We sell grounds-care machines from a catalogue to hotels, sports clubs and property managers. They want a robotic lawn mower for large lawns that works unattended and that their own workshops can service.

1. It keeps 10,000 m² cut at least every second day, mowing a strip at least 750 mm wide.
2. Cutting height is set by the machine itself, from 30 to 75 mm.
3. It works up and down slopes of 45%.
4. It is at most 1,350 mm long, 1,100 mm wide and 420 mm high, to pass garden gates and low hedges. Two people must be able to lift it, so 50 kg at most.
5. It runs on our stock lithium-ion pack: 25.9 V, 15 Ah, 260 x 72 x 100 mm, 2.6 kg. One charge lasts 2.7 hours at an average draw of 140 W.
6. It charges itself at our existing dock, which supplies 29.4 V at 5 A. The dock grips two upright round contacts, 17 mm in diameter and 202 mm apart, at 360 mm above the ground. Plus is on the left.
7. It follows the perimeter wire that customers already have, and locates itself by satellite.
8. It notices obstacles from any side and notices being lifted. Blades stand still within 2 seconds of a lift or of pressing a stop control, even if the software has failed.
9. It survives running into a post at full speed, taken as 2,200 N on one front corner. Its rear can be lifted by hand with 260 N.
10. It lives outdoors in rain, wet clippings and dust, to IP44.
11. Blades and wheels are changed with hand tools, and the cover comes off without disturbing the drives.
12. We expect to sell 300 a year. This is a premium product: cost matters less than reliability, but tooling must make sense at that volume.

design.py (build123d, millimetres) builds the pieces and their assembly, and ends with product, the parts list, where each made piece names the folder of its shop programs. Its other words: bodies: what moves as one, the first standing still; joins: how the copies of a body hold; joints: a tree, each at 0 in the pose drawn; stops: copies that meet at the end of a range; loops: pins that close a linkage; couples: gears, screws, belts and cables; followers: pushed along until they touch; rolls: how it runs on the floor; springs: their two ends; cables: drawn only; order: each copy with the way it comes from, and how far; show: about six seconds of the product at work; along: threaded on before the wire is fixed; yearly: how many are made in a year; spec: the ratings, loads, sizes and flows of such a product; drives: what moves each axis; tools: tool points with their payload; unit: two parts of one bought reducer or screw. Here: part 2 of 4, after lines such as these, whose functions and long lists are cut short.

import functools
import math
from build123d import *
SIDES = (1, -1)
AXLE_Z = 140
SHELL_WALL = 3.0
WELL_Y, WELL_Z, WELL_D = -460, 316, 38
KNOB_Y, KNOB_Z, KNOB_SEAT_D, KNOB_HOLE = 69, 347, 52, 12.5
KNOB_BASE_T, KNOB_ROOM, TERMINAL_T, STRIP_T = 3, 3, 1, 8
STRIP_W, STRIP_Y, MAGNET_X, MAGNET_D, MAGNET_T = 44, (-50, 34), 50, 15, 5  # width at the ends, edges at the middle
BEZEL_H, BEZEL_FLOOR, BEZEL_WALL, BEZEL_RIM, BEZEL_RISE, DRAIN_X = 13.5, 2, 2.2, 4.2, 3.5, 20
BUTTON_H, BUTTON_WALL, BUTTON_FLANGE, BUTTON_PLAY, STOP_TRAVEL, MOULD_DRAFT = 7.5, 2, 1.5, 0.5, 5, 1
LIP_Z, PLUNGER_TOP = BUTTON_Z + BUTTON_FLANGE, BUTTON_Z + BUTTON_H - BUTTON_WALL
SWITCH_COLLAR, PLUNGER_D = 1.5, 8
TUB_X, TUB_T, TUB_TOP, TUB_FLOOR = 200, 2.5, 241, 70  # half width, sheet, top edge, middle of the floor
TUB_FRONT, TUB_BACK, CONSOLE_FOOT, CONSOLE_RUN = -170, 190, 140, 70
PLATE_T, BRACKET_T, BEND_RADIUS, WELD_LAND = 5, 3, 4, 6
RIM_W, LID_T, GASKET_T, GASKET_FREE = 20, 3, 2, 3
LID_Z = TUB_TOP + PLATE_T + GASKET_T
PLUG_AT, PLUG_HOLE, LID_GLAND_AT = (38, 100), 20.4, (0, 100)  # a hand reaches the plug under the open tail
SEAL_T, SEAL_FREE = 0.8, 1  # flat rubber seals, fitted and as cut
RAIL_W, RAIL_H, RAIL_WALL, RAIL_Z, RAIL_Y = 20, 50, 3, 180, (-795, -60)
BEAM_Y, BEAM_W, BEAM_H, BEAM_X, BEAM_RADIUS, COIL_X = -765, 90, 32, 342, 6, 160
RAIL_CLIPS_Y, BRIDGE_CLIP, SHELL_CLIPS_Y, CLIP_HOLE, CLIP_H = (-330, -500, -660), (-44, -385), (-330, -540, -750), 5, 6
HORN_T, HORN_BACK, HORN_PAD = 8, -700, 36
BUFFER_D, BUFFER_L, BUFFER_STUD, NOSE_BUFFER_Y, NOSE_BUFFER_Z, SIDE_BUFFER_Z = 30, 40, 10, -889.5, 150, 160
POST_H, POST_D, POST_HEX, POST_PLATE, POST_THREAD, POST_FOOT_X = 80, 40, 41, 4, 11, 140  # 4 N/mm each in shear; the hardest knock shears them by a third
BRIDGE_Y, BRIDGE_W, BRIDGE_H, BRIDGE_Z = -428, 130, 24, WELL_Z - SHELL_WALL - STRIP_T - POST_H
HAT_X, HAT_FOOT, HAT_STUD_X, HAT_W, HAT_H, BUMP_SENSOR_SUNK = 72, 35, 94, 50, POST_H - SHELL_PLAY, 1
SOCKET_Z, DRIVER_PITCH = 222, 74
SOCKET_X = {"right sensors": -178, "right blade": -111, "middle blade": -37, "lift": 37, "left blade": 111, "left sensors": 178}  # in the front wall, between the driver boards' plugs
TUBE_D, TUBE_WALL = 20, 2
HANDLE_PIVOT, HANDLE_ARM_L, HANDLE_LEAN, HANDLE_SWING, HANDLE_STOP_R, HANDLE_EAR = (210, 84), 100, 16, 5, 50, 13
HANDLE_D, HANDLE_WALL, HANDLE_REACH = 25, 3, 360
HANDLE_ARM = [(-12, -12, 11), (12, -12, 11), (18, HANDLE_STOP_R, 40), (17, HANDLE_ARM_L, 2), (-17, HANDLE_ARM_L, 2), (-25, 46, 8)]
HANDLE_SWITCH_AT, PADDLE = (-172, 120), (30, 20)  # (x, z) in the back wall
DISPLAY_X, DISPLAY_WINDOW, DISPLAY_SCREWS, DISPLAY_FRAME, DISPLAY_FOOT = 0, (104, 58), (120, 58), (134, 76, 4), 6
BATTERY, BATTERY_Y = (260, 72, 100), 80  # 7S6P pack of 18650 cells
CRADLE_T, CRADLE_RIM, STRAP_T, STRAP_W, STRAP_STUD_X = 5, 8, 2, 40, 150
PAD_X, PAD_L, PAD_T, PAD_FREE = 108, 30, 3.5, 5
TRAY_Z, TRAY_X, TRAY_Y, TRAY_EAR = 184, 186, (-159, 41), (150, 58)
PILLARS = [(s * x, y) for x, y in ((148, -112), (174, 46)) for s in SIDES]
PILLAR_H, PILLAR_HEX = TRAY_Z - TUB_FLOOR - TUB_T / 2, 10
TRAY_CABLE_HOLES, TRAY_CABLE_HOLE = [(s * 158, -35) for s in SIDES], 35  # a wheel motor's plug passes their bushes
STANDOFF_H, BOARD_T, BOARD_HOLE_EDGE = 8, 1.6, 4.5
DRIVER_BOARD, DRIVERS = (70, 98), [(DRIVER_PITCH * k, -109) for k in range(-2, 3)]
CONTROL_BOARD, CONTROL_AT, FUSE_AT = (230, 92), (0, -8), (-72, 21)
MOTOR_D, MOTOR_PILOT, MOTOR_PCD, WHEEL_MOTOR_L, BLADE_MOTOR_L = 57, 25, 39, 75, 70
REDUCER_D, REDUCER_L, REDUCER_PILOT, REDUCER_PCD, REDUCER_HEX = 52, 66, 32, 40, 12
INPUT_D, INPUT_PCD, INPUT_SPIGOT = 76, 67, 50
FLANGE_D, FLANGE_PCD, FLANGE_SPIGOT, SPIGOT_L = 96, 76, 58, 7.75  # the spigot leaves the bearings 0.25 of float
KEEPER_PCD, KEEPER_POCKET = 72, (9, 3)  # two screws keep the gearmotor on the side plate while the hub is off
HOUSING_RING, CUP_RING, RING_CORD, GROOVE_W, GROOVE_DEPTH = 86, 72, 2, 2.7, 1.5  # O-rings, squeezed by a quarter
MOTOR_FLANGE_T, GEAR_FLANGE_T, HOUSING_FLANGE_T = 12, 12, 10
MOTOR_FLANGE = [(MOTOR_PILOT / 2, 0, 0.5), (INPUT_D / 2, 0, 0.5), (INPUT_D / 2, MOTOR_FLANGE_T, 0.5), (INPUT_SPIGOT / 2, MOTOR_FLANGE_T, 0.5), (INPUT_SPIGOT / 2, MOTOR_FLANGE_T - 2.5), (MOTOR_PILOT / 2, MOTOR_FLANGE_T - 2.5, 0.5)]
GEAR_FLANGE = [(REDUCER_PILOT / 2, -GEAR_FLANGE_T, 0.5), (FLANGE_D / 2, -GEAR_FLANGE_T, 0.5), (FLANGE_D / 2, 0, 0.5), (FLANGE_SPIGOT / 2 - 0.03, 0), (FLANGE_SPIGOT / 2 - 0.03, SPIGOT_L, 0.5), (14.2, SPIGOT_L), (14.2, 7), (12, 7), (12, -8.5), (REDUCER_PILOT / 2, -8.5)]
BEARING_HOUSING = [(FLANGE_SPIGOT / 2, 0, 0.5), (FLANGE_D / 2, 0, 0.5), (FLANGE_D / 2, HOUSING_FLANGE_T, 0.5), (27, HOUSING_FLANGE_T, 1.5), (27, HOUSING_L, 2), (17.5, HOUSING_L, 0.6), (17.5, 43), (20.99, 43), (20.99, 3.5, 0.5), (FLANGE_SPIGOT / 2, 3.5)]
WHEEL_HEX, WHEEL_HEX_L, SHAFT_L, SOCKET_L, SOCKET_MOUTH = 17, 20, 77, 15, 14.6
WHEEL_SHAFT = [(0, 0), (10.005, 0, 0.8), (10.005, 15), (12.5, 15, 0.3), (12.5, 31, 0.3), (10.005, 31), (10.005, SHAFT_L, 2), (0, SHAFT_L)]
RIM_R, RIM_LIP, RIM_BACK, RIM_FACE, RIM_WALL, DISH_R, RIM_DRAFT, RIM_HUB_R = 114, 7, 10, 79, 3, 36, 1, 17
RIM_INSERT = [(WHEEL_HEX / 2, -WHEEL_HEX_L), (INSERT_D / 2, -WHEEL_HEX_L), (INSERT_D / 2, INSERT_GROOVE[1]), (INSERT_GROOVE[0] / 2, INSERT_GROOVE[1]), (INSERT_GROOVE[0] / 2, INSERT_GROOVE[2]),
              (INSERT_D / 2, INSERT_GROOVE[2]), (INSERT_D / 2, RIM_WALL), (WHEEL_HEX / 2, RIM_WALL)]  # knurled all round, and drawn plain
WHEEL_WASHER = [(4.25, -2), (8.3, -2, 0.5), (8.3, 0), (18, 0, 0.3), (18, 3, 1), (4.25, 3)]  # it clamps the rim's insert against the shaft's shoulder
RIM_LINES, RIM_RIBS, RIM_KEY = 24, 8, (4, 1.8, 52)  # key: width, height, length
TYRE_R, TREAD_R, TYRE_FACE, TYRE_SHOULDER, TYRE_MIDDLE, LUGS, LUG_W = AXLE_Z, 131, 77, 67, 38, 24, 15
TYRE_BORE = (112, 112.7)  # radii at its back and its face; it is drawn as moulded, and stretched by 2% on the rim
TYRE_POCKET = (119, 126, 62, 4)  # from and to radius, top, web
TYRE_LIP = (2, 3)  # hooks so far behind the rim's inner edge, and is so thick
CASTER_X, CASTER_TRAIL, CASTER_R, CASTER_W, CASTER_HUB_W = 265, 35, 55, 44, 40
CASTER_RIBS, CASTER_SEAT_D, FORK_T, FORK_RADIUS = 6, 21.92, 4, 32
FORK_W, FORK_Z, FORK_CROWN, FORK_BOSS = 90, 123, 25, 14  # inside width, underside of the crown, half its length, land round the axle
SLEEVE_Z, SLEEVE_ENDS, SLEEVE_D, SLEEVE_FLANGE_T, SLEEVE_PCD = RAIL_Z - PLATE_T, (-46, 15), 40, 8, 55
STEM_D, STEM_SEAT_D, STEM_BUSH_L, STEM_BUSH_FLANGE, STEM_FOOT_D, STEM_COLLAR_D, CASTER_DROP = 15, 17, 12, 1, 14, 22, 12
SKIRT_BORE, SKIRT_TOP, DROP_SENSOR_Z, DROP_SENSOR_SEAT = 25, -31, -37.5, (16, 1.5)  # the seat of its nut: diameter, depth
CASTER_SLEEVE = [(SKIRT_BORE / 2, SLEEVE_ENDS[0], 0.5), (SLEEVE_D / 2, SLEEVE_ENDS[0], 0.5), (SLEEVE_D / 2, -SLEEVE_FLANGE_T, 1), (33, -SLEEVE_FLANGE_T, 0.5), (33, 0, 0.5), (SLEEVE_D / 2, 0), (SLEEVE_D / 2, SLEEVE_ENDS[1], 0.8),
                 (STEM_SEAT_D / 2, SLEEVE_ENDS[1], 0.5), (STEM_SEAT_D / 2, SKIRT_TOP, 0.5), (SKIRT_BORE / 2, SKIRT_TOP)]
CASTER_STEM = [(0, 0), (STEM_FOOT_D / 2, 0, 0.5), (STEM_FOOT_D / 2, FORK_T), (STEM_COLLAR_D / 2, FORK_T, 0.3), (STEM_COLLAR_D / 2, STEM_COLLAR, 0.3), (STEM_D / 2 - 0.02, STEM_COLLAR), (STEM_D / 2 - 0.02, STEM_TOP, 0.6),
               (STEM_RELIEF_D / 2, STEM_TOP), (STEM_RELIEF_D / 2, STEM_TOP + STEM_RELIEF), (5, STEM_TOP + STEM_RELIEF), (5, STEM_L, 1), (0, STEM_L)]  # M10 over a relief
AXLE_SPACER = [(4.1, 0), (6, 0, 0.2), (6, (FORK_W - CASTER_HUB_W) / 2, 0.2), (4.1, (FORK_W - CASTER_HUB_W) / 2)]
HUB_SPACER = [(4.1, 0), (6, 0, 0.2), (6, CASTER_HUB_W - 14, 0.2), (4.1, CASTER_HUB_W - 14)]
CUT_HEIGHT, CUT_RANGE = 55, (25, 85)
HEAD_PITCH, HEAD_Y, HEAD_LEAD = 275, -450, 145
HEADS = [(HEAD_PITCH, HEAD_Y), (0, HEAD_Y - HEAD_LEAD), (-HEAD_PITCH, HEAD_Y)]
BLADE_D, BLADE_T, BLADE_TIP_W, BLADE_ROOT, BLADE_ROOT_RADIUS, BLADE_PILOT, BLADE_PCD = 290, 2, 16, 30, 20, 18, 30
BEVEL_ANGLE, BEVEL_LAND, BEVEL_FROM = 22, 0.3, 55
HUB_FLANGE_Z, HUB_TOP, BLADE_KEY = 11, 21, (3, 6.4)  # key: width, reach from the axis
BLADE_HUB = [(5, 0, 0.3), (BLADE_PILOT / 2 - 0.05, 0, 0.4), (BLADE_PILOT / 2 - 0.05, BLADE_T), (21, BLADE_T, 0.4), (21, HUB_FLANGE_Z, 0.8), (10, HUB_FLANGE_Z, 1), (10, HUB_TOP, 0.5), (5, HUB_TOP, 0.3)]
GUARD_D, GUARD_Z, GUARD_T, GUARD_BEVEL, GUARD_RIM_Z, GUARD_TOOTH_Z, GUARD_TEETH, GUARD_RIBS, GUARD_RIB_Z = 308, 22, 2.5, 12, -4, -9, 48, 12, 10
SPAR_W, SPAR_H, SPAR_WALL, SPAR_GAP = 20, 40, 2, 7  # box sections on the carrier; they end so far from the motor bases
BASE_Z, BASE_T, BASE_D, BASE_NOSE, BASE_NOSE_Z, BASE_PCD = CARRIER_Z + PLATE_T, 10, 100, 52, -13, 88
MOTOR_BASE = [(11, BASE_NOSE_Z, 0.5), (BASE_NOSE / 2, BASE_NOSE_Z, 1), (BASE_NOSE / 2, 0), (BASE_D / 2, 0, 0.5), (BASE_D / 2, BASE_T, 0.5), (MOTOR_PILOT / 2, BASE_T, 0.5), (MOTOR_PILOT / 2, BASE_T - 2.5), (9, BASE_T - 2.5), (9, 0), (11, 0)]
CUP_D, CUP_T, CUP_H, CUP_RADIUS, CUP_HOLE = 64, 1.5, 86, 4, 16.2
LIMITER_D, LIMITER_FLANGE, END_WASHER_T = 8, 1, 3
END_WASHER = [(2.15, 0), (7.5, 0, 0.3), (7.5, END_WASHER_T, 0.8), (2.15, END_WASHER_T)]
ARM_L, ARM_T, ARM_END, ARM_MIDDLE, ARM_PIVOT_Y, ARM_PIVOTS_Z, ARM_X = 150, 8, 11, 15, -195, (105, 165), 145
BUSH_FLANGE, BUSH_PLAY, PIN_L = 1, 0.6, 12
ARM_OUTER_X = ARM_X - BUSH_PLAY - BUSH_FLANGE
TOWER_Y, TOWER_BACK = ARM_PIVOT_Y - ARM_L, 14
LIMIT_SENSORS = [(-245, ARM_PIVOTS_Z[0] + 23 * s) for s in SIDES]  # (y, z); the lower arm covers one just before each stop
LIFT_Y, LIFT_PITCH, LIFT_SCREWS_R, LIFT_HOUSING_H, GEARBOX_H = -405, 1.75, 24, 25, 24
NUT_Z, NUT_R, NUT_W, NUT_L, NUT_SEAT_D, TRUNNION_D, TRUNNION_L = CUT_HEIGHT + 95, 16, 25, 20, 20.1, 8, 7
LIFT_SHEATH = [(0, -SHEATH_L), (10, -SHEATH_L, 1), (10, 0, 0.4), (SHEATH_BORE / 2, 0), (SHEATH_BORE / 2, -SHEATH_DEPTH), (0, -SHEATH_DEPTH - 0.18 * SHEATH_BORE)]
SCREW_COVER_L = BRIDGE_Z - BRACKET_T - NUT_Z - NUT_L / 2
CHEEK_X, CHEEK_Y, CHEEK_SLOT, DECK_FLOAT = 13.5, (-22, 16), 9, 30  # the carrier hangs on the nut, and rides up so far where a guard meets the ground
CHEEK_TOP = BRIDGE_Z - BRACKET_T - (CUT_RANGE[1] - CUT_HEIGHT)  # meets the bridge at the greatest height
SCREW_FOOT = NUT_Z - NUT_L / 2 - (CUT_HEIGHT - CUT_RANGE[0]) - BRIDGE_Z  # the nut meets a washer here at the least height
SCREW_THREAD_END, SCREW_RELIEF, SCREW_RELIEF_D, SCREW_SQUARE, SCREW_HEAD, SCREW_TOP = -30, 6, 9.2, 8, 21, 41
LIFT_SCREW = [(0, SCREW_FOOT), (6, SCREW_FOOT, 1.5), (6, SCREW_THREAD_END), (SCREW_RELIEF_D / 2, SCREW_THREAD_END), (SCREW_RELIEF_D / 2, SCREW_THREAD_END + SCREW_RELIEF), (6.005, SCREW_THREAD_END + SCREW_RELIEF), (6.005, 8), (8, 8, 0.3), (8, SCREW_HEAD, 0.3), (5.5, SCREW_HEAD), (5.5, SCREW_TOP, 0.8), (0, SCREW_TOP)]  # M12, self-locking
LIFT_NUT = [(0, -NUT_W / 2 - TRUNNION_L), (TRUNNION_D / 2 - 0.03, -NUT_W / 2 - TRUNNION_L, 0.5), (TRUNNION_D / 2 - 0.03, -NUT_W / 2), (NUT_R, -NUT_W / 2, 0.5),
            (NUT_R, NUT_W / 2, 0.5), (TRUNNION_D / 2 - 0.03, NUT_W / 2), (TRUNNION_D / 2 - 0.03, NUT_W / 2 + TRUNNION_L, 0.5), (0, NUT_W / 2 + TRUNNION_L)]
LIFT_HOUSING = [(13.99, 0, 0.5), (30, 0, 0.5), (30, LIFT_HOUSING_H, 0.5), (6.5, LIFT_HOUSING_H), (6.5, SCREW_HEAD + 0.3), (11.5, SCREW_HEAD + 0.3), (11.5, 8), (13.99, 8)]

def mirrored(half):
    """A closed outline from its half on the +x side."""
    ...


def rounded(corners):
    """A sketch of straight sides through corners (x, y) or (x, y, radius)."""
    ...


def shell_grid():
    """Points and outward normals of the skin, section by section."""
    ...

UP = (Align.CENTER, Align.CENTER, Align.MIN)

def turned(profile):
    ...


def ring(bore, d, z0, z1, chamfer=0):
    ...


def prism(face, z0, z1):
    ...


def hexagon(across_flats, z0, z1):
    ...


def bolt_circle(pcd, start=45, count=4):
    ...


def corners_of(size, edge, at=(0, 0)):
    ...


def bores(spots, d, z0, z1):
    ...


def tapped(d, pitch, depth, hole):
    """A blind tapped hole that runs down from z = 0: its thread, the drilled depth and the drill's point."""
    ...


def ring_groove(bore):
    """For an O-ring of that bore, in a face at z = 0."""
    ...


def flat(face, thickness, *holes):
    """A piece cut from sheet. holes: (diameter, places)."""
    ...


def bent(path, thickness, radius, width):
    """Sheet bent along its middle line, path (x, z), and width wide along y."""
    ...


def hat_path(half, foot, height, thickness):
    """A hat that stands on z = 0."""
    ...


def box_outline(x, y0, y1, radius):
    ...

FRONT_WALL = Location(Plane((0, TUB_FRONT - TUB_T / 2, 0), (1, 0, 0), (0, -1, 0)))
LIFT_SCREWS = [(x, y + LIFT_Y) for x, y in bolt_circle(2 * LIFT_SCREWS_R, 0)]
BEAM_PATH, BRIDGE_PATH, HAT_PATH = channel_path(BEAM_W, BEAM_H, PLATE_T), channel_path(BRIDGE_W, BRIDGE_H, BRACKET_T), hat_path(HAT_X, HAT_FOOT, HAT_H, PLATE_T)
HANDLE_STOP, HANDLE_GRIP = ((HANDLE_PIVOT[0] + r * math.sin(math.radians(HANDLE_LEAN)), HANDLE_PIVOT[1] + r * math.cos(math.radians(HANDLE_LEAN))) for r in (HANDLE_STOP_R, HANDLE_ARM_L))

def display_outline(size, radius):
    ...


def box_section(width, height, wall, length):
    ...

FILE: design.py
def make_front_beam():
    """Its own y runs across the mower."""
    with BuildPart() as beam:
        add(bent(BEAM_PATH, PLATE_T, BEAM_RADIUS, 2 * BEAM_X))
        with Locations(*[(0, s * CASTER_X) for s in SIDES]):
            Hole(SLEEVE_D / 2 + 0.2)
            with Locations(*bolt_circle(SLEEVE_PCD)):
                Hole(2.75)
        with Locations(*[(0, s * COIL_X) for s in SIDES]):
            Hole(6.1)
    return beam.part


def make_horn():
    """Drawn as (y, z). It lies on the beam beside a rail, and leads a knock from the nose buffer into both."""
    tip, root, top, z = NOSE_BUFFER_Y + HORN_T, BEAM_Y - BEAM_W / 2, RAIL_Z + RAIL_H - 4, NOSE_BUFFER_Z
    notch = [(tip, z + 5), (tip + 6, z + 5, 2), (tip + 6, z - 5, 2), (tip, z - 5)]
    edge = [(HORN_BACK, RAIL_Z), (HORN_BACK, top, 10), (root, top, 30), (tip, z + HORN_PAD / 2 - 2), *notch, (tip, z - HORN_PAD / 2 + 2), (tip + 14, z - HORN_PAD / 2 + 2, 15), (root, RAIL_Z - BEAM_H + 2), (root, RAIL_Z)]
    return flat(rounded(edge), HORN_T)


def make_horn_pad():
    return flat(box_outline(HORN_PAD / 2, -HORN_PAD / 2, HORN_PAD / 2, 6), HORN_T, (8, [(0, 0)]))


def make_side_pad():
    """Drawn as (y, z). It closes an end of the front beam, and carries the buffer that takes a knock on the flank."""
    return flat(box_outline(BEAM_W / 2 + WELD_LAND, RAIL_Z - BEAM_H - WELD_LAND, RAIL_Z + WELD_LAND, 10), HORN_T, (8, [(0, SIDE_BUFFER_Z)]))


def make_bridge():
    """Its own y runs across the mower."""
    with BuildPart() as bridge:
        add(bent(BRIDGE_PATH, BRACKET_T, BEND_RADIUS, 2 * (TUB_X + PLATE_T)))
        for d, spots in ((19, [(0, LIFT_Y)]), (5.4, LIFT_SCREWS), (5, [(s * HAT_STUD_X, WELL_Y) for s in SIDES]), (8, [(s * POST_FOOT_X, WELL_Y) for s in SIDES]), (CLIP_HOLE, [BRIDGE_CLIP])):
            with Locations(*[(y - BRIDGE_Y, -x) for x, y in spots]):
                Hole(d / 2)
    return bridge.part


def make_post_bracket():
    """It stands between two posts and carries a shell pin. Its top is the shell's stop downward, and the bump sensors are sunk in it."""
    with BuildPart() as bracket:
        add(bent(HAT_PATH, PLATE_T, BEAM_RADIUS, HAT_W))
        for d, x in ((5.8, HAT_STUD_X), (8, MAGNET_X)):
            with Locations(*[(s * x, 0) for s in SIDES]):
                Hole(d / 2)
        Hole(5.25)
    return bracket.part


def make_handle():
    return ring(HANDLE_D - 2 * HANDLE_WALL, HANDLE_D, -HANDLE_REACH, HANDLE_REACH, 1)


def make_handle_arm():
    """It turns about its origin; the ends of its slot meet a second pin, which takes the load. The handle's tube is welded into the saddle at its end."""
    play, run = 0.2, HANDLE_STOP_R * math.sin(math.radians(HANDLE_SWING))
    slot = Pos(run / 2, HANDLE_STOP_R - play / 2) * SlotCenterToCenter(run - 2 * play, 8 + 2 * play, mode=Mode.PRIVATE).face()
    return flat(rounded(HANDLE_ARM) - slot, ARM_T, (10, [(0, 0)]), (HANDLE_D, [(0, HANDLE_ARM_L)]))


def make_handle_paddle():
    length, half = PADDLE[0], PADDLE[1] / 2
    return flat(rounded([(0, -half), (length, -half, 6), (length, half, 6), (0, half)]), PLATE_T)


# ---- Battery and boards
BOARD_SCREWS = [p for at in DRIVERS for p in corners_of(DRIVER_BOARD, BOARD_HOLE_EDGE, at)]
CONTROL_HOLES = [*corners_of(CONTROL_BOARD, BOARD_HOLE_EDGE), *[(0, s * (CONTROL_BOARD[1] / 2 - BOARD_HOLE_EDGE)) for s in SIDES]]
BOARD_SCREWS += [(x + CONTROL_AT[0], y + CONTROL_AT[1]) for x, y in CONTROL_HOLES]
STRAP_PATH = hat_path(BATTERY[0] / 2 + 2, 28, BATTERY[2] + PAD_T + STRAP_T - CRADLE_T, STRAP_T)


def make_battery_cradle():
    x, y = BATTERY[0] / 2, BATTERY[1] / 2
    return flat(box_outline(STRAP_STUD_X + 11, -y - CRADLE_RIM, y + CRADLE_RIM, 8) - box_outline(x + 0.3, -y - 0.3, y + 0.3, 2), CRADLE_T, (5.4, [(s * STRAP_STUD_X, 0) for s in SIDES]))


def make_battery_strap():
    with BuildPart() as strap:
        add(bent(STRAP_PATH, STRAP_T, STRAP_T, STRAP_W))
        with Locations(*[(s * STRAP_STUD_X, 0) for s in SIDES]):
            Hole(2.9)
    return strap.part


def make_battery_pad():
    """Drawn as it is cut; the strap squeezes it to PAD_T."""
    return flat(box_outline(PAD_L / 2, -STRAP_W / 2, STRAP_W / 2, 3), PAD_FREE)


def make_tray():
    edge = [(TRAY_X, TRAY_Y[0], 6), (TRAY_X, TRAY_EAR[1], 6), (TRAY_EAR[0] + 12, TRAY_EAR[1], 6), (TRAY_EAR[0], TRAY_Y[1], 6)]
    return flat(rounded(mirrored(edge)), TUB_T, (4.2, BOARD_SCREWS), (5.5, PILLARS), (TRAY_CABLE_HOLE, TRAY_CABLE_HOLES))


def make_tray_pillar():
    with BuildPart() as pillar:
        with BuildSketch():
            RegularPolygon(PILLAR_HEX / 2, 6, major_radius=False)
        extrude(amount=PILLAR_H)
        add([end * tapped(5, 0.8, 12, 15) for end in (Pos(0, 0, PILLAR_H), Rot(180, 0, 0))], mode=Mode.SUBTRACT)
    return pillar.part


def make_driver_board():
    return flat(box_outline(DRIVER_BOARD[0] / 2, -DRIVER_BOARD[1] / 2, DRIVER_BOARD[1] / 2, 2), BOARD_T, (3.2, corners_of(DRIVER_BOARD, BOARD_HOLE_EDGE)))


def make_control_board():
    return flat(box_outline(CONTROL_BOARD[0] / 2, -CONTROL_BOARD[1] / 2, CONTROL_BOARD[1] / 2, 2), BOARD_T, (3.2, CONTROL_HOLES), (2.4, [FUSE_AT]))


# ---- Drive wheels
MOTOR_SCREW_Z = 5


def make_motor_flange():
    with BuildPart() as flange:
        add(turned(MOTOR_FLANGE))
        add(bores(bolt_circle(MOTOR_PCD, 0) + bolt_circle(INPUT_PCD), 4.5, 0, MOTOR_FLANGE_T), mode=Mode.SUBTRACT)
        add(bores(bolt_circle(MOTOR_PCD, 0), 8, MOTOR_SCREW_Z, MOTOR_FLANGE_T), mode=Mode.SUBTRACT)
    return flange.part


def make_gear_flange():
    with BuildPart() as flange:
        add(turned(GEAR_FLANGE))
        add(bores(bolt_circle(FLANGE_PCD), 6, -GEAR_FLANGE_T, 0) + bores(bolt_circle(KEEPER_PCD, 0, 2), 4, -GEAR_FLANGE_T, 0), mode=Mode.SUBTRACT)
        add(bores(bolt_circle(REDUCER_PCD, 0), 5.5, -GEAR_FLANGE_T, 0), mode=Mode.SUBTRACT)
        add(bores(bolt_circle(REDUCER_PCD, 0), 9.5, 0, SPIGOT_L), mode=Mode.SUBTRACT)
    return flange.part


def make_bearing_housing():
    with BuildPart() as housing:
        add(turned(BEARING_HOUSING))
        add(bores(bolt_circle(FLANGE_PCD), 6.6, 0, HOUSING_FLANGE_T), mode=Mode.SUBTRACT)
        add(bores(bolt_circle(KEEPER_PCD, 0, 2), KEEPER_POCKET[0], 0, KEEPER_POCKET[1]), mode=Mode.SUBTRACT)
        add(ring_groove(HOUSING_RING), mode=Mode.SUBTRACT)
    return housing.part


def make_wheel_shaft():
    with BuildPart() as shaft:
        add(turned(WHEEL_SHAFT))
        add(ring(0, 24, SHAFT_L - WHEEL_HEX_L, SHAFT_L) - hexagon(WHEEL_HEX, 0, SHAFT_L), mode=Mode.SUBTRACT)
        add(Pos(0, 0, SHAFT_L) * tapped(8, 1.25, 19, 23), mode=Mode.SUBTRACT)
        add(turned([(0, 0), (REDUCER_HEX / 2, 0), (REDUCER_HEX / 2, SOCKET_L + 6), (0, SOCKET_L + 6 + 0.18 * REDUCER_HEX)]), mode=Mode.SUBTRACT)
        add(turned([(0, 0), (SOCKET_MOUTH / 2, 0), (0, SOCKET_MOUTH / 2)]), mode=Mode.SUBTRACT)
        add(hexagon(REDUCER_HEX + 0.05, 0, SOCKET_L), mode=Mode.SUBTRACT)
    return shaft.part


def make_wheel_washer():
    return turned(WHEEL_WASHER)


def barrel(z):
    """The radius of the rim under the tyre."""
    return RIM_R + (RIM_FACE - z) * math.tan(math.radians(RIM_DRAFT))


def rim_key(grow=0, root=1):
    """A rib along the barrel that keys the tyre to it; it thins toward the rim's face."""
    width, height, length = RIM_KEY
    ends = [(RIM_BACK, width / 2 + grow), (RIM_BACK + length + grow, width / 2 + grow - length * math.tan(math.radians(0.6)))]
    return Solid.make_loft([Wire.make_polygon([(barrel(z) - root, -w, z), (barrel(z) + height + grow, -w, z), (barrel(z) + height + grow, w, z), (barrel(z) - root, w, z)]) for z, w in ends], ruled=True)


def fin(r0, r1, z0, z1, tip):
    """A radial rib that thickens from tip at z0 toward z1."""
    root = tip + 2 * abs(z1 - z0) * math.tan(math.radians(0.6))
    return Solid.make_loft([Wire.make_polygon([(r0, -t / 2, z), (r1, -t / 2, z), (r1, t / 2, z), (r0, t / 2, z)]) for z, t in ((z0, tip), (z1, root))], ruled=True)


def round_about(shape, count, start=0):
    return [Rot(0, 0, start + 360 * k / count) * shape for k in range(count)]


def make_rim_insert():
    """The rim is moulded round it; its straight hexagon fits the shaft's."""
    with BuildPart() as insert:
        add(turned(RIM_INSERT))
        add(hexagon(WHEEL_HEX + 0.05, -WHEEL_HEX_L, RIM_WALL), mode=Mode.SUBTRACT)
    return insert.part


def make_rim():
    lip, crown, wall = RIM_R - RIM_LIP, RIM_FACE - RIM_WALL, RIM_WALL
    slope = (RIM_FACE - wall) / (lip - DISH_R)
    back = lambda z: DISH_R + (z - wall + wall * math.hypot(1, slope)) / slope
    hollow = turned([(back(RIM_BACK + 2) - 1, RIM_BACK + 2), (barrel(RIM_BACK + 2) - wall + 1, RIM_BACK + 2), (barrel(crown) - wall + 1, crown + 1), (back(crown + 1) - 1, crown + 1)])
    rib = fin(DISH_R, RIM_R + 2, RIM_BACK + 4, RIM_FACE, 1.2) & hollow
    gusset = Solid.make_loft([Wire.make_polygon([(RIM_HUB_R - 1, -t / 2, z), (r, -t / 2, z), (r, t / 2, z), (RIM_HUB_R - 1, t / 2, z)])
                              for r, t, z in ((RIM_HUB_R + 1.5, 1.8, -WHEEL_HEX_L + 3), (DISH_R - 3, 2.1, 0.5))], ruled=True)
    line = Pos(DISH_R, 0, wall) * Rot(0, -math.degrees(math.atan(slope)), 0) * Pos(5, -0.7, -0.5) * Solid.make_box(math.hypot(lip - DISH_R, RIM_FACE - wall) - 10, 1.4, 1.3)
    line = line & Pos(DISH_R + 5, -1, 0) * Solid.make_box(lip - DISH_R - 12, 2, RIM_FACE)
    with BuildPart() as rim:
        add(turned([(DISH_R, wall), (lip, RIM_FACE), (RIM_R, RIM_FACE, 1), (barrel(RIM_BACK), RIM_BACK), (barrel(RIM_BACK) - wall + 0.8, RIM_BACK), (barrel(crown) - wall - 0.6, crown),
                    (back(crown), crown), (back(0), 0), (RIM_HUB_R + 0.3, 0), (RIM_HUB_R, -WHEEL_HEX_L), *RIM_INSERT[1:-1]]))
        add(round_about(rib, RIM_RIBS) + round_about(gusset, 6) + round_about(rim_key(), RIM_RIBS, 22.5) + round_about(line, RIM_LINES))
    return rim.part


def make_tyre():
    inner, outer, top, web = TYRE_POCKET
    pockets = ring(2 * inner, 2 * outer, RIM_BACK, top) - round_about(Pos(inner - 2, -web / 2, 0) * Solid.make_box(outer - inner + 4, web, RIM_FACE), LUGS, 22.5)
    lugs = [Pos(TREAD_R - 3, -LUG_W / 2, 0) * Solid.make_box(TYRE_R - TREAD_R + 5, LUG_W, RIM_FACE) & turned(row) for row in (
        [(0, RIM_BACK), (TREAD_R, RIM_BACK), (TYRE_R, RIM_BACK + 3), (TYRE_R, TYRE_MIDDLE), (0, TYRE_MIDDLE)],
        [(0, TYRE_MIDDLE), (TYRE_R, TYRE_MIDDLE), (TYRE_R, TYRE_SHOULDER - 6), (TREAD_R, TYRE_SHOULDER), (0, TYRE_SHOULDER)])]
    (bore, mouth), (hook, thick) = TYRE_BORE, TYRE_LIP
    lip = turned([(bore - hook, RIM_BACK), (inner - 0.5, RIM_BACK), (inner - 1, RIM_BACK - thick), (bore - hook + 1.5, RIM_BACK - thick)])
    with BuildPart() as tyre:
        add(turned([(bore, RIM_BACK), (TREAD_R, RIM_BACK), (TREAD_R, TYRE_SHOULDER), (RIM_R + 3, TYRE_FACE), (mouth, TYRE_FACE)]))
        add(round_about(lugs[0], LUGS, 180 / LUGS) + round_about(lugs[1], LUGS))
        add(lip - round_about(Pos(bore - 2 * hook, -RIM_KEY[0], 0) * Solid.make_box(20, 2 * RIM_KEY[0], RIM_BACK), RIM_RIBS, 22.5))
        add(pockets, mode=Mode.SUBTRACT)
        add(round_about(rim_key(0.1, 5), RIM_RIBS, 22.5), mode=Mode.SUBTRACT)
    return tyre.part


# ---- Casters
FORK_X = (FORK_W + FORK_T) / 2
FORK_PATH = [(-FORK_X, CASTER_R - FORK_BOSS), (-FORK_X, FORK_Z + FORK_T / 2), (FORK_X, FORK_Z + FORK_T / 2), (FORK_X, CASTER_R - FORK_BOSS)]


def make_caster_sleeve():
    with BuildPart() as sleeve:
        add(turned(CASTER_SLEEVE))
        add(bores(bolt_circle(SLEEVE_PCD), 5, -SLEEVE_FLANGE_T, 0), mode=Mode.SUBTRACT)
        with Locations(Location((0, 0, DROP_SENSOR_Z), (-90, 0, 0))):
            Cylinder(4, SLEEVE_D, align=UP, mode=Mode.SUBTRACT)
            with Locations((0, 0, SLEEVE_D / 2 - DROP_SENSOR_SEAT[1])):
                Cylinder(DROP_SENSOR_SEAT[0] / 2, DROP_SENSOR_SEAT[1], align=UP, mode=Mode.SUBTRACT)
    return sleeve.part


def make_caster_stem():
    return turned(CASTER_STEM)


def make_caster_fork():
    low, knee, top = CASTER_R - FORK_BOSS, FORK_Z - FORK_RADIUS - 5, FORK_Z + 10
    side = rounded([(-FORK_CROWN, top), (-FORK_CROWN, knee, 10), (CASTER_TRAIL - 10, low, 12), (CASTER_TRAIL + FORK_BOSS, low, 12), (CASTER_TRAIL + FORK_BOSS, CASTER_R + 10, 12), (FORK_CROWN, knee, 10), (FORK_CROWN, top)])
    with BuildPart() as fork:
        add(bent(FORK_PATH, FORK_T, FORK_RADIUS, 200))
        extrude(Plane.YZ * side, amount=FORK_W, both=True, mode=Mode.INTERSECT)
        with Locations((0, 0, FORK_Z)):
            Cylinder(STEM_FOOT_D / 2 + 0.15, 10, mode=Mode.SUBTRACT)
        with Locations((0, CASTER_TRAIL, CASTER_R)):
            Cylinder(4.15, 2 * FORK_W, rotation=(0, 90, 0), mode=Mode.SUBTRACT)
    return fork.part


def make_caster_wheel(stock=0):
    """stock: what the mould leaves in the bearing seats for boring."""
    edge, hub, seat_z, seat_r, web = CASTER_W / 2, CASTER_HUB_W / 2, CASTER_HUB_W / 2 - 7, CASTER_SEAT_D / 2 - stock, 1.25
    side = [(CASTER_R - 1.5, edge), (CASTER_R - 3.5, edge), (CASTER_R - 3.75, web), (13.6, web), (13.35, hub), (11.4, hub), (seat_r, hub - 11.4 + seat_r), (seat_r, seat_z), (10.15, seat_z), (10, 0)]
    with BuildPart() as wheel:
        with BuildSketch(Plane.XZ):
            with BuildLine():
                ThreePointArc((side[0][0], -edge), (CASTER_R, 0), side[0])
                for s in SIDES:
                    Polyline(*[(r, s * z) for r, z in side])
            make_face()
        revolve(axis=Axis.Z)
        add([rib for s in SIDES for rib in round_about(fin(12.5, CASTER_R - 2.5, s * (hub - 5), s * 1, 1.3), CASTER_RIBS, 30)])
    return wheel.part


def make_axle_spacer():
    return turned(AXLE_SPACER)


def make_hub_spacer():
    return turned(HUB_SPACER)


# ---- Cutting heads
BASE_SCREW_Z = BASE_T - 8
CROSS_SPAR_L, NOSE_SPAR_L = 2 * (HEAD_PITCH - BASE_D / 2 - SPAR_GAP), HEAD_LEAD - BASE_D / 2 - SPAR_GAP - SPAR_W / 2


def head_spots(pcd, start):
    return [(x + dx, y + dy) for x, y in HEADS for dx, dy in bolt_circle(pcd, start)]


def make_carrier():
    pad, back = BASE_D / 2 + 6, TOWER_Y + TOWER_BACK + WELD_LAND
    edge = [(pad - 12, HEADS[1][1] - pad, 30), (HEAD_PITCH + pad, HEAD_Y - pad + 12, 40), (HEAD_PITCH + pad, HEAD_Y + pad, 40), (ARM_X + 55, HEAD_Y + pad, 20), (ARM_X + 20, back, 8), (ARM_X - 15, back, 8), (ARM_X - 40, LIFT_Y + 30, 20)]
    inner, rear, outer = SPAR_W / 2 + 2 * WELD_LAND, HEAD_Y - SPAR_W / 2 - 2 * WELD_LAND, HEAD_PITCH - pad - 10
    windows = [rounded([(s * inner, rear, 10), (s * outer, rear, 10), (s * outer, HEAD_Y - 70, 10), (s * (pad + 14), HEADS[1][1], 10), (s * inner, HEADS[1][1] + pad + 6, 10)]) for s in SIDES]
    return flat(rounded(mirrored(edge)) - windows, PLATE_T, (BASE_NOSE + 0.4, HEADS), (5.5, head_spots(BASE_PCD, 0)), (28, [(0, LIFT_Y + 1.5)]))


def make_cross_spar():
    """It runs from one outer head to the other; towers and cheeks butt against it."""
    return box_section(SPAR_W, SPAR_H, SPAR_WALL, CROSS_SPAR_L)


def make_nose_spar():
    """It runs from the cross spar to the middle head."""
    return box_section(SPAR_W, SPAR_H, SPAR_WALL, NOSE_SPAR_L)


def blade_edges():
    """Both cutting edges of the point along +x, each from its root outward."""
    tip = math.sqrt(BLADE_D**2 - BLADE_TIP_W**2) / 2
    return [(Vector(BLADE_ROOT, s * BLADE_ROOT), Vector(tip, s * BLADE_TIP_W / 2)) for s in SIDES]


def bevel_lines():
    """Where the wheel grinds the point along +x; the metal lies left of each line."""
    lines = [(root + (tip - root).normalized() * (BEVEL_FROM - BLADE_ROOT), tip + (tip - root).normalized() * 6) for root, tip in blade_edges()]
    return [lines[0][::-1], lines[1]]


def make_blade_blank():
    (root, tip), (_, other) = blade_edges()
    star = [(*tuple(p.rotate(Axis.Z, 90 * k))[:2], r) for k in range(4) for p, r in ((other, 0), (tip, 0), (root, BLADE_ROOT_RADIUS))]
    return flat(rounded(star), BLADE_T, (BLADE_PILOT + 0.1, [(0, 0)]), (5.4, bolt_circle(BLADE_PCD, 0)))


def make_blade():
    """The bevels rise from the underside, which sets the cutting height."""
    wedge = Face(Wire.make_polygon([(0, -1, BEVEL_LAND - math.tan(math.radians(BEVEL_ANGLE))), (0, BLADE_T / math.tan(math.radians(BEVEL_ANGLE)), BEVEL_LAND + BLADE_T), (0, -1, BEVEL_LAND + BLADE_T)]))
    bevels = [Location(Plane(a, b - a, (0, 0, 1))) * Solid.extrude(wedge, ((b - a).length, 0, 0)) for a, b in bevel_lines()]
    with BuildPart() as blade:
        add(make_blade_blank())
        add([copy for bevel in bevels for copy in round_about(bevel, 4)], mode=Mode.SUBTRACT)
    return blade.part


def make_blade_hub():
    with BuildPart() as hub:
        add(turned(BLADE_HUB))
        add(bores(bolt_circle(BLADE_PCD, 0), 5, BLADE_T, HUB_FLANGE_Z), mode=Mode.SUBTRACT)
        Box(BLADE_KEY[1], BLADE_KEY[0], HUB_TOP, align=(Align.MIN, Align.CENTER, Align.MIN), mode=Mode.SUBTRACT)
    return hub.part


def guard_middle():
    """The middle of the guard's wall, from its collar out to the skirt's edge."""
    r, z, collar = (GUARD_D - GUARD_T) / 2, GUARD_Z + GUARD_T / 2, BASE_NOSE / 2 + 1.4
    return [(collar, GUARD_RIB_Z), (collar, z), (r - GUARD_BEVEL + 0.7, z), (r - 0.3, z - GUARD_BEVEL + 0.7), (r, GUARD_RIM_Z)]


def make_guard():
    """Its bevel clears the shell's ledge at the greatest height, and its ribs bear the carrier where the comb meets the ground."""
    r, hole, top = GUARD_D / 2, BASE_NOSE / 2 + 0.3, GUARD_Z + GUARD_T
    outside = [(hole, top), (r - GUARD_BEVEL, top), (r - 0.3, top - GUARD_BEVEL), (r, GUARD_RIM_Z), (r - 0.2, GUARD_TOOTH_Z)]
    inside = [(r - 2.4, GUARD_TOOTH_Z), (r - 2.9, top - GUARD_BEVEL - 1), (r - GUARD_BEVEL - 1, GUARD_Z), (hole + 2.2, GUARD_Z), (hole + 2, GUARD_RIB_Z), (hole + 0.2, GUARD_RIB_Z)]
    gap = Solid.make_loft([Wire.make_polygon([(r - 6, -w, z), (r + 2, -w, z), (r + 2, w, z), (r - 6, w, z)]) for z, w in ((GUARD_TOOTH_Z - 1, 5), (GUARD_RIM_Z, 3))], ruled=True)
    rib = fin(hole, r, GUARD_RIB_Z, GUARD_Z + 0.5, 1.4) & turned([*guard_middle(), (guard_middle()[0][0], GUARD_RIM_Z)])
    with BuildPart() as guard:
        add(turned(outside + inside))
        add(round_about(gap, GUARD_TEETH, 180 / GUARD_TEETH), mode=Mode.SUBTRACT)
        add(round_about(rib, GUARD_RIBS, 180 / GUARD_RIBS))
        add(bores(bolt_circle(BASE_PCD, 0), LIMITER_D + 0.2, GUARD_Z, top), mode=Mode.SUBTRACT)
    return guard.part


def make_motor_base():
    with BuildPart() as base:
        add(turned(MOTOR_BASE))
        add(bores(bolt_circle(MOTOR_PCD), 4.5, 0, BASE_T), mode=Mode.SUBTRACT)
        add(bores(bolt_circle(MOTOR_PCD), 8, BASE_NOSE_Z, BASE_SCREW_Z), mode=Mode.SUBTRACT)
        add(bores(bolt_circle(BASE_PCD, 0), 5, 0, BASE_T) + bores(bolt_circle(BASE_PCD), 4, 0, BASE_T), mode=Mode.SUBTRACT)
        add(Pos(0, 0, BASE_T) * ring_groove(CUP_RING), mode=Mode.SUBTRACT)
    return base.part


def make_motor_cup():
    r, t, edge = CUP_D / 2, CUP_T, BASE_D / 2
    section = rounded([(CUP_HOLE / 2, CUP_H - t), (r, CUP_H - t, CUP_RADIUS), (r, 0, 2 + t), (edge, 0), (edge, t), (r + t, t, 2), (r + t, CUP_H, CUP_RADIUS + t), (CUP_HOLE / 2, CUP_H)])
    with BuildPart() as cup:
        revolve(Plane.XZ * section, Axis.Z)
        add(bores(bolt_circle(BASE_PCD), 4.5, 0, t), mode=Mode.SUBTRACT)
    return cup.part


def make_end_washer():
    return turned(END_WASHER)


# ---- Cutting height. Plates that stand along the mower are drawn as (y, z).
CARRIER_TOP = CUT_HEIGHT + BASE_Z
SPAR_BACK, SPAR_WELD_TOP = HEAD_Y + SPAR_W / 2, CARRIER_TOP + SPAR_H - WELD_LAND
TORSION_L = 2 * (ARM_OUTER_X - ARM_T)


def make_arm_bracket():
    root, reach, low, high = TUB_FRONT - TUB_T / 2, LIMIT_SENSORS[0][0] - 13, TUB_FLOOR + 8, ARM_PIVOTS_Z[1] + 30
    edge = [(root, low), (root, high), (ARM_PIVOT_Y - 12, ARM_PIVOTS_Z[1] + 14, 10), (reach, LIMIT_SENSORS[0][1] + 10, 10), (reach, LIMIT_SENSORS[1][1] - 11, 10), (ARM_PIVOT_Y - 20, LIMIT_SENSORS[1][1] - 11, 10)]
    return flat(rounded(edge), PLATE_T, (6.1, [(ARM_PIVOT_Y, z) for z in ARM_PIVOTS_Z]), (8, LIMIT_SENSORS))


def make_arm():
    side = (ARM_MIDDLE - ARM_END) / (ARM_L / 2) * ARM_END
    edge = [(-ARM_L / 2 - ARM_END, -ARM_END + side, 9), (0, -ARM_MIDDLE, 60), (ARM_L / 2 + ARM_END, -ARM_END + side, 9), (ARM_L / 2 + ARM_END, ARM_END - side, 9), (0, ARM_MIDDLE, 60), (-ARM_L / 2 - ARM_END, ARM_END - side, 9)]
    return flat(rounded(edge), ARM_T, (10, [(s * ARM_L / 2, 0) for s in SIDES]), (8, [(0, 0)]))


def make_torsion_tube():
    return ring(TUBE_D - 2 * TUBE_WALL, TUBE_D, -TORSION_L / 2, TORSION_L / 2)


def make_tower():
    top = ARM_PIVOTS_Z[1] + 12
    edge = [(SPAR_BACK - TOWER_Y, CARRIER_TOP), (TOWER_BACK, CARRIER_TOP), (TOWER_BACK, top, 10), (-9, top, 10), (SPAR_BACK - TOWER_Y, SPAR_WELD_TOP)]
    return flat(rounded(edge), PLATE_T, (6.1, [(0, z) for z in ARM_PIVOTS_Z]))


def make_cheek():
    """Its hook lies on a trunnion of the lift nut; the room under the hook lets the carrier ride up."""
    (front, back), hook, floor = CHEEK_Y, NUT_Z + TRUNNION_D / 2, NUT_Z - TRUNNION_D / 2 - DECK_FLOAT
    edge = [(SPAR_BACK - LIFT_Y, CARRIER_TOP), (back, CARRIER_TOP), (back, floor, 2), (-CHEEK_SLOT, floor, 3), (-CHEEK_SLOT, hook, 3), (back, hook, 2),
            (back, NUT_Z + 18, 4), (-10, CHEEK_TOP, 3), (front, CHEEK_TOP, 3), (front - 5, NUT_Z, 20), (SPAR_BACK - LIFT_Y, SPAR_WELD_TOP)]
    return flat(rounded(edge), PLATE_T)

def make_lift_screw():
    with BuildPart() as screw:
        add(turned(LIFT_SCREW))
        add(ring(0, 14, SCREW_HEAD + 2, SCREW_TOP) - Box(SCREW_SQUARE, SCREW_SQUARE, 3 * SCREW_TOP, mode=Mode.PRIVATE), mode=Mode.SUBTRACT)
        add(Pos(0, 0, SCREW_FOOT) * Rot(180, 0, 0) * tapped(4, 0.7, 12, 14.5), mode=Mode.SUBTRACT)
    return screw.part


def make_lift_nut():
    """The trunnions lie along z, the thread along x."""
    with BuildPart() as nut:
        add(turned(LIFT_NUT))
        Cylinder(6, 3 * NUT_R, rotation=(0, 90, 0), mode=Mode.SUBTRACT)
        with Locations(*[Location((s * NUT_L / 2, 0, 0), (0, 90 * s, 0)) for s in SIDES]):
            Cylinder(NUT_SEAT_D / 2, NUT_R, align=UP, mode=Mode.SUBTRACT)
    return nut.part


def make_lift_sheath():
    return turned(LIFT_SHEATH)


def make_lift_housing():
    with BuildPart() as housing:
        add(turned(LIFT_HOUSING))
        add(bores(bolt_circle(2 * LIFT_SCREWS_R, 0), 4.5, 0, LIFT_HOUSING_H), mode=Mode.SUBTRACT)
    return housing.part


# ---- Standard parts
HEADS_OF = {"ISO4762": {4: (7, 4, 3), 5: (8.5, 5, 4), 6: (10, 6, 5), 8: (13, 8, 6)}, "ISO7380": {3: (5.7, 1.65, 2), 4: (7.6, 2.2, 2.5), 5: (9.5, 2.75, 3), 6: (10.5, 3.3, 4), 8: (14, 4.4, 5)}}  # across, high, socket
NUTS = {5: (8, 4.7, 6.2), 8: (13, 6.8, 9.2), 10: (16, 8.4, 11.4)}  # across flats, hexagon, with the nylon ring
GLAND_SIZES = {12: (15, 16.7, 22, 6.6), 16: (19, 21.2, 25, 10)}  # across flats, cap, height, bore


def make_screw(standard, d, length):
    across, high, key = HEADS_OF[standard][d]
    head = [(across / 2, 0), (across / 2, high, d / 10)] if standard == "ISO4762" else [(across / 2, 0), (across / 2, 0.15 * high), (0.43 * across, 0.5 * high), (0.32 * across, 0.8 * high), (0.22 * across, high)]
    with BuildPart() as screw:
        add(turned([(0, -length), (d / 2, -length, 0.11 * d), (d / 2, 0), *head, (0, high)]))
        add(hexagon(key, 0.45 * high, high), mode=Mode.SUBTRACT)
    return screw.part


def make_countersunk_screw(length):
    """ISO 10642 M6."""
    return turned([(0, -length), (3, -length, 0.6), (3, -3.72), (6.72, 0), (0, 0)]) - hexagon(4, -2.5, 0)


def make_hex_bolt(length):
    """ISO 4017 M8."""
    return turned([(0, -length), (4, -length, 0.6), (4, 0), (0, 0)]) + hexagon(13, 0, 5.3)


def make_lock_nut(d):
    flats, body, high = NUTS[d]
    return hexagon(flats, 0, body) + ring(0, 0.92 * flats, body, high) - ring(0, d, 0, high)


def make_thin_nut(d, flats, high):
    return hexagon(flats, 0, high) - ring(0, d, 0, high)


def make_flange_nut():
    """DIN 6923 M6, serrated."""
    return hexagon(10, 1.1, 6) + ring(0, 14.2, 0, 1.1) - ring(0, 6, 0, 6)


def make_seal(bore, d):
    """Drawn as it is cut; it is squeezed to SEAL_T, from z = 0 up."""
    return ring(bore, d, (SEAL_T - SEAL_FREE) / 2, (SEAL_T + SEAL_FREE) / 2)


def make_cable_bush():
    """Its four barbed fingers snap under the tray."""
    r, grip = TRAY_CABLE_HOLE / 2, TUB_T + 0.1
    bush = turned([(r - 1.3, -9), (r - 0.3, -9), (r + 0.5, -grip), (r - 0.1, -grip), (r - 0.1, 0), (r + 1.5, 0), (r + 1.5, 1.6, 0.5), (r - 1.3, 1.6, 0.8)])
    return bush - round_about(Pos(r - 4, -2, -10) * Solid.make_box(6, 4, 10), 4)


def clip_jaws(d):
    """They hold a cable that runs along y."""
    return Pos(0, 0, CLIP_H) * Rot(90, 0, 0) * ring(d + 0.2, d + 3, -3, 3) - Pos(-0.35 * d, -4, CLIP_H) * Solid.make_box(0.7 * d, 8, d) + ring(0, 4, 1, CLIP_H - d / 2 - 0.5)


def make_adhesive_clip():
    return prism(box_outline(8, -8, 8, 2), 0, 1.5) + clip_jaws(6)


def make_cable_clip(d, wall):
    """Its split barb snaps under a wall."""
    r, grip = CLIP_HOLE / 2, wall + 0.1
    foot = turned([(0, -grip - 4), (r - 1, -grip - 4), (r + 0.45, -grip), (r - 0.1, -grip), (r - 0.1, 0), (5, 0), (5, 1.5), (0, 1.5)])
    return foot - Pos(-1.2, -4, -10) * Solid.make_box(2.4, 8, 10) + clip_jaws(d)


def make_limiter():
    """A flanged sleeve that takes a screw's clamping force through the guard."""
    return turned([(2.7, -LIMITER_FLANGE), (6, -LIMITER_FLANGE), (6, 0), (LIMITER_D / 2, 0), (LIMITER_D / 2, GUARD_T), (2.7, GUARD_T)])


def make_blind_nut():
    """Self-clinching, M3, closed at its far end."""
    # The sheet flows into a knurl and an undercut on its shank, which are drawn plain
    return turned([(1.5, -0.9), (2.1, -0.9), (2.1, 0), (3.15, 0), (3.15, 3), (2, 3), (2, 8.7), (0, 8.7), (0, 6), (1.5, 6)])


def make_clinch_nut(d, shank, across, high):
    return turned([(d / 2, -0.9), (shank / 2, -0.9), (shank / 2, 0), (across / 2, 0), (across / 2, high), (d / 2, high)])


def make_gland(d):
    """M12 x 1.5 for cables of 3 to 6.5, or M16 x 1.5 for cables of 5 to 10."""
    flats, cap, high, bore = GLAND_SIZES[d]
    return turned([(bore / 2, -8), (d / 2, -8), (d / 2, 5.5), (cap / 2, 5.5), (cap / 2, high - 6), (d / 2, high), (bore / 2, high)]) + (hexagon(flats, 0, 3.5) - ring(0, d, 0, 3.5))


def make_bearing(bore, d, width, shoulder):
    """Inner and outer ring of a sealed ball bearing."""
    return (turned([(bore / 2, 0, 0.4), (shoulder / 2, 0), (shoulder / 2, width), (bore / 2, width, 0.4)]),
            turned([(shoulder / 2 + 0.05, 0.3), (d / 2 - 2.5, 0.3), (d / 2 - 2.5, 0), (d / 2, 0, 0.4), (d / 2, width, 0.4), (d / 2 - 2.5, width), (d / 2 - 2.5, width - 0.3), (shoulder / 2 + 0.05, width - 0.3)]))


def make_lip_seal(bore, d):
    return turned([(bore / 2, 0), (bore / 2 + 1.5, 0), (bore / 2 + 1.5, 5), (d / 2 - 1.5, 5), (d / 2 - 1.5, 0), (d / 2 + 0.1, 0, 0.4), (d / 2 + 0.1, 7, 0.4), (bore / 2, 7)])


def make_pivot_pin():
    """ISO 7379 shoulder screw 8 x 12 with an M6 thread; its shoulder bears on z = 0."""
    return turned([(0, -11), (3, -11, 0.6), (3, 0), (3.99, 0, 0.3), (3.99, PIN_L), (6.5, PIN_L), (6.5, PIN_L + 5.5, 0.5), (0, PIN_L + 5.5)]) - hexagon(4, PIN_L + 2.5, PIN_L + 5.5)


def make_bush():
    return turned([(4.06, -ARM_T), (5.02, -ARM_T, 0.4), (5.02, 0), (7.5, 0), (7.5, BUSH_FLANGE), (4.06, BUSH_FLANGE)])


def make_stem_bush():
    bore, r, end = STEM_D / 2 + 0.04, STEM_SEAT_D / 2 + 0.03, STEM_BUSH_FLANGE - STEM_BUSH_L
    return turned([(bore, end, 0.3), (r, end, 0.4), (r, 0), (11.5, 0), (11.5, STEM_BUSH_FLANGE), (bore, STEM_BUSH_FLANGE, 0.4)])


def make_screw_cover():
    """A spiral of spring strip whose turns slide in one another, drawn as a plain cone"""
    return turned([(7, 0), (9.3, 0), (12.5, SCREW_COVER_L), (10, SCREW_COVER_L)])


# ---- Bought units. A motor's face lies at z = 0 and its shaft points to +z.
def make_stator(length, shaft):
    body = turned([(0, -length), (MOTOR_D / 2, -length, 2), (MOTOR_D / 2, 0, 0.5), (MOTOR_PILOT / 2 - 0.03, 0), (MOTOR_PILOT / 2 - 0.03, 2, 0.4), (shaft / 2 + 0.03, 2), (shaft / 2 + 0.03, -12), (14.5, -12), (14.5, 12 - length), (shaft / 2 + 0.03, 12 - length), (shaft / 2 + 0.03, 4 - length), (0, 4 - length)])
    return body - bores(bolt_circle(MOTOR_PCD, 0), 4, -10, 0)


def rotor_core(length, shaft):
    return [(0, 4.5 - length), (shaft / 2, 4.5 - length), (shaft / 2, 12.1 - length), (14, 12.1 - length), (14, -12.1), (shaft / 2, -12.1)]


def make_wheel_rotor():
    return turned([*rotor_core(WHEEL_MOTOR_L, 8), (4, 24, 0.4), (0, 24)])


BLADE_SHAFT_L = BASE_Z + BASE_T - 0.5


def make_blade_rotor():
    """With its parallel key 3 x 3 x 14 and an M4 hole in the shaft's end."""
    shoulder = BASE_Z + BASE_T - HUB_TOP
    shaft = turned([*rotor_core(BLADE_MOTOR_L, 12), (6, shoulder), (4.99, shoulder), (4.99, BLADE_SHAFT_L, 0.4), (2, BLADE_SHAFT_L), (2, BLADE_SHAFT_L - 13), (0, BLADE_SHAFT_L - 13)])
    return shaft + Pos(3.3, -BLADE_KEY[0] / 2 + 0.01, shoulder + 2) * Solid.make_box(BLADE_KEY[1] - 3.5, BLADE_KEY[0] - 0.02, 14)


def make_reducer():
    """Ring housing, planet carrier with the output shaft, and sun pinion; the output face lies at z = 0."""
    back = -REDUCER_L
    housing = turned([(8.03, 3), (REDUCER_PILOT / 2 - 0.03, 3, 0.4), (REDUCER_PILOT / 2 - 0.03, 0), (REDUCER_D / 2, 0, 0.5), (REDUCER_D / 2, back + 8), (INPUT_D / 2, back + 8, 0.5), (INPUT_D / 2, back, 0.5),
                      (INPUT_SPIGOT / 2 - 0.03, back), (INPUT_SPIGOT / 2 - 0.03, back - 2, 0.4), (8, back - 2), (8, back + 2), (21, back + 2), (21, -14), (8.03, -14)])
    housing -= bores(bolt_circle(REDUCER_PCD, 0), 5, -11, 3) + bores(bolt_circle(INPUT_PCD), 4, back, back + 8)
    hex_from = GEAR_FLANGE_T + PLATE_T
    carrier = turned([(0, back + 13), (6.6, back + 13), (6.6, back + 2.1), (20.5, back + 2.1), (20.5, -14.1), (8, -14.1), (8, hex_from - 1), (0, hex_from - 1)]) + (hexagon(REDUCER_HEX - 0.03, 0, 2 * hex_from) & ring(0, 14, hex_from - 1, hex_from + SOCKET_L - 1, 1.5))
    return housing, carrier, ring(8.03, 13, back + 2.5, back + 12)


def make_lift_motor():
    """Worm gearmotor and its output hub with a square socket."""
    with BuildPart() as motor:
        add(prism(box_outline(30, -30, 30, 12), 0, GEARBOX_H))
        with Locations((16, 28, GEARBOX_H / 2 + 5)):
            Cylinder(15.5, 66, rotation=(-90, 0, 0), align=UP)
        add(bores(bolt_circle(2 * LIFT_SCREWS_R, 0), 4.5, 0, GEARBOX_H), mode=Mode.SUBTRACT)
        add(turned([(0, 0), (8.03, 0), (8.03, 4), (15.1, 4), (15.1, 19), (0, 19)]), mode=Mode.SUBTRACT)
    hub = turned([(0, 0.5), (8, 0.5), (8, 4.1), (15, 4.1), (15, 18.9), (0, 18.9)]) - Pos(-SCREW_SQUARE / 2 - 0.05, -SCREW_SQUARE / 2 - 0.05, 0) * Solid.make_box(SCREW_SQUARE + 0.1, SCREW_SQUARE + 0.1, 17.5)
    return motor.part, hub


def make_stop_switch():
    """Body and plunger, which the button or the handle holds 0.5 in; the collar lies on z = 0."""
    top = PLUNGER_TOP - BEZEL_FLOOR
    body = turned([(0, -30), (7, -30), (7, -16), (8, -16), (8, 0), (9.5, 0), (9.5, SWITCH_COLLAR), (PLUNGER_D / 2 + 0.05, SWITCH_COLLAR), (PLUNGER_D / 2 + 0.05, -6), (6, -6), (6, -9.5 - STOP_TRAVEL), (0, -9.5 - STOP_TRAVEL)])
    return body, turned([(0, -8.5), (5.9, -8.5), (5.9, -6.5), (PLUNGER_D / 2, -6.5), (PLUNGER_D / 2, top, 0.4), (0, top)])


def make_panel_unit(thread, behind, across, high):
    """A switch, plug, vent, coil or antenna with a threaded neck that runs down from z = 0."""
    return turned([(0, -behind), (thread / 2, -behind, 0.5), (thread / 2, 0), (across / 2, 0), (across / 2, high, 1), (0, high)])


def make_post_half():
    """Half of a rubber post, with the hexagon plate by which a spanner holds it."""
    return hexagon(POST_HEX, 0, POST_PLATE) + ring(0, POST_D, POST_PLATE, POST_H / 2) - ring(0, 8, 0, POST_THREAD)


def make_buffer():
    return turned([(0, -BUFFER_STUD), (4, -BUFFER_STUD, 0.6), (4, 0), (BUFFER_D / 2, 0), (BUFFER_D / 2, BUFFER_L, 3), (0, BUFFER_L)])


def make_terminal():
    return ring(6.4, 16, 0, TERMINAL_T) + Pos(-2.5, 5, 0) * Solid.make_box(5, 9, TERMINAL_T) + Pos(0, 13, -1.3) * Rot(-90, 0, 0) * ring(0, 4.4, 0, 9)


def make_display():
    with BuildPart() as display:
        add(prism(display_outline(DISPLAY_FRAME, 5), 0, DISPLAY_FRAME[2]))
        add(prism(box_outline(DISPLAY_WINDOW[0] / 2 - 0.5, 0.5 - DISPLAY_WINDOW[1] / 2, DISPLAY_WINDOW[1] / 2 - 0.5, 3), -13, 0))
        add(prism(box_outline(48, -27, 27, 1), DISPLAY_FRAME[2] - 0.8, DISPLAY_FRAME[2]), mode=Mode.SUBTRACT)
        add(bores(corners_of(DISPLAY_SCREWS, 0), DISPLAY_FOOT, -GASKET_T, 0))
        add(bores(corners_of(DISPLAY_SCREWS, 0), 3.4, -GASKET_T, DISPLAY_FRAME[2]), mode=Mode.SUBTRACT)
    return display.part


def make_battery():
    return prism(box_outline(BATTERY[0] / 2, -BATTERY[1] / 2, BATTERY[1] / 2, 9), 0, BATTERY[2])


# ---- Places
FLIP, SEALED = Rot(180, 0, 0), Pos(0, 0, SEAL_T)
AXLES = [Location((0, 0, AXLE_Z), (0, 90 * s, 0)) for s in SIDES]  # left, then right; z points outward
CASTERS = [Pos(s * CASTER_X, BEAM_Y, 0) for s in SIDES]
CASTER_AXLES = [place * Location((0, CASTER_TRAIL, CASTER_R), (0, 90 * s, 0)) for s, place in zip(SIDES, CASTERS)]
SPINDLES = [Pos(x, y, CUT_HEIGHT) for x, y in HEADS]
LIFT = Pos(0, LIFT_Y, BRIDGE_Z)
HATS = [Pos(0, WELL_Y, BRIDGE_Z), Pos(0, KNOB_Y, LID_Z + LID_T)]
POSTS = [hat * Pos(s * POST_FOOT_X, 0, 0) for hat in HATS for s in SIDES]
HAT_STUDS = [hat * Pos(s * HAT_STUD_X, 0, 0) for hat in HATS for s in SIDES]
PIVOTS = [Location((0, y, z), (0, 90 * s, 0)) for y in (ARM_PIVOT_Y, TOWER_Y) for z in ARM_PIVOTS_Z for s in SIDES]  # on the frame, then on the carrier
LIMITS = [Location((0, y, z), (0, 90 * s, 0)) * Pos(0, 0, ARM_X) for s, (y, z) in zip(SIDES, LIMIT_SENSORS)]
BUMPS = [HATS[0] * Pos(s * MAGNET_X, 0, HAT_H) for s in SIDES]
RISES = [HATS[1] * Pos(s * MAGNET_X, 0, HAT_H) for s in SIDES]
DROPS = [place * Location((0, 0, SLEEVE_Z + DROP_SENSOR_Z), (-90, 0, 0)) for place in CASTERS]
SOCKETS = [FRONT_WALL * Pos(x, SOCKET_Z) for x in SOCKET_X.values()]
HANDLE_PINS = [Location((0, y, z), (0, 90 * s, 0)) for y, z in (HANDLE_PIVOT, HANDLE_STOP) for s in SIDES]
COILS = [Pos(s * COIL_X, BEAM_Y, RAIL_Z) for s in SIDES]
PLUG, LID_GLAND = (Pos(*spot, LID_Z + LID_T) for spot in (PLUG_AT, LID_GLAND_AT))
SPINE = [row[len(row) // 2] for row in shell_grid()]
SHELL_CLIPS = [Location(Plane(p - n * (SHELL_WALL + 0.1), (1, 0, 0), -n)) for y in SHELL_CLIPS_Y for p, n in [min(SPINE, key=lambda spot: abs(spot[0].Y - y))]]
PLATE_X, GEAR_X = TUB_X + PLATE_T, TUB_X - GEAR_FLANGE_T
RAIL_X, RAIL_TOP, HORN_X = PLATE_X + RAIL_W / 2, RAIL_Z + RAIL_H, PLATE_X + RAIL_W
NOSES = [Location((s * (HORN_X + HORN_T / 2), NOSE_BUFFER_Y, NOSE_BUFFER_Z), (90, 0, 0)) for s in SIDES]
FLANKS = [Location((s * (BEAM_X + HORN_T), BEAM_Y, SIDE_BUFFER_Z), (0, 90 * s, 0)) for s in SIDES]
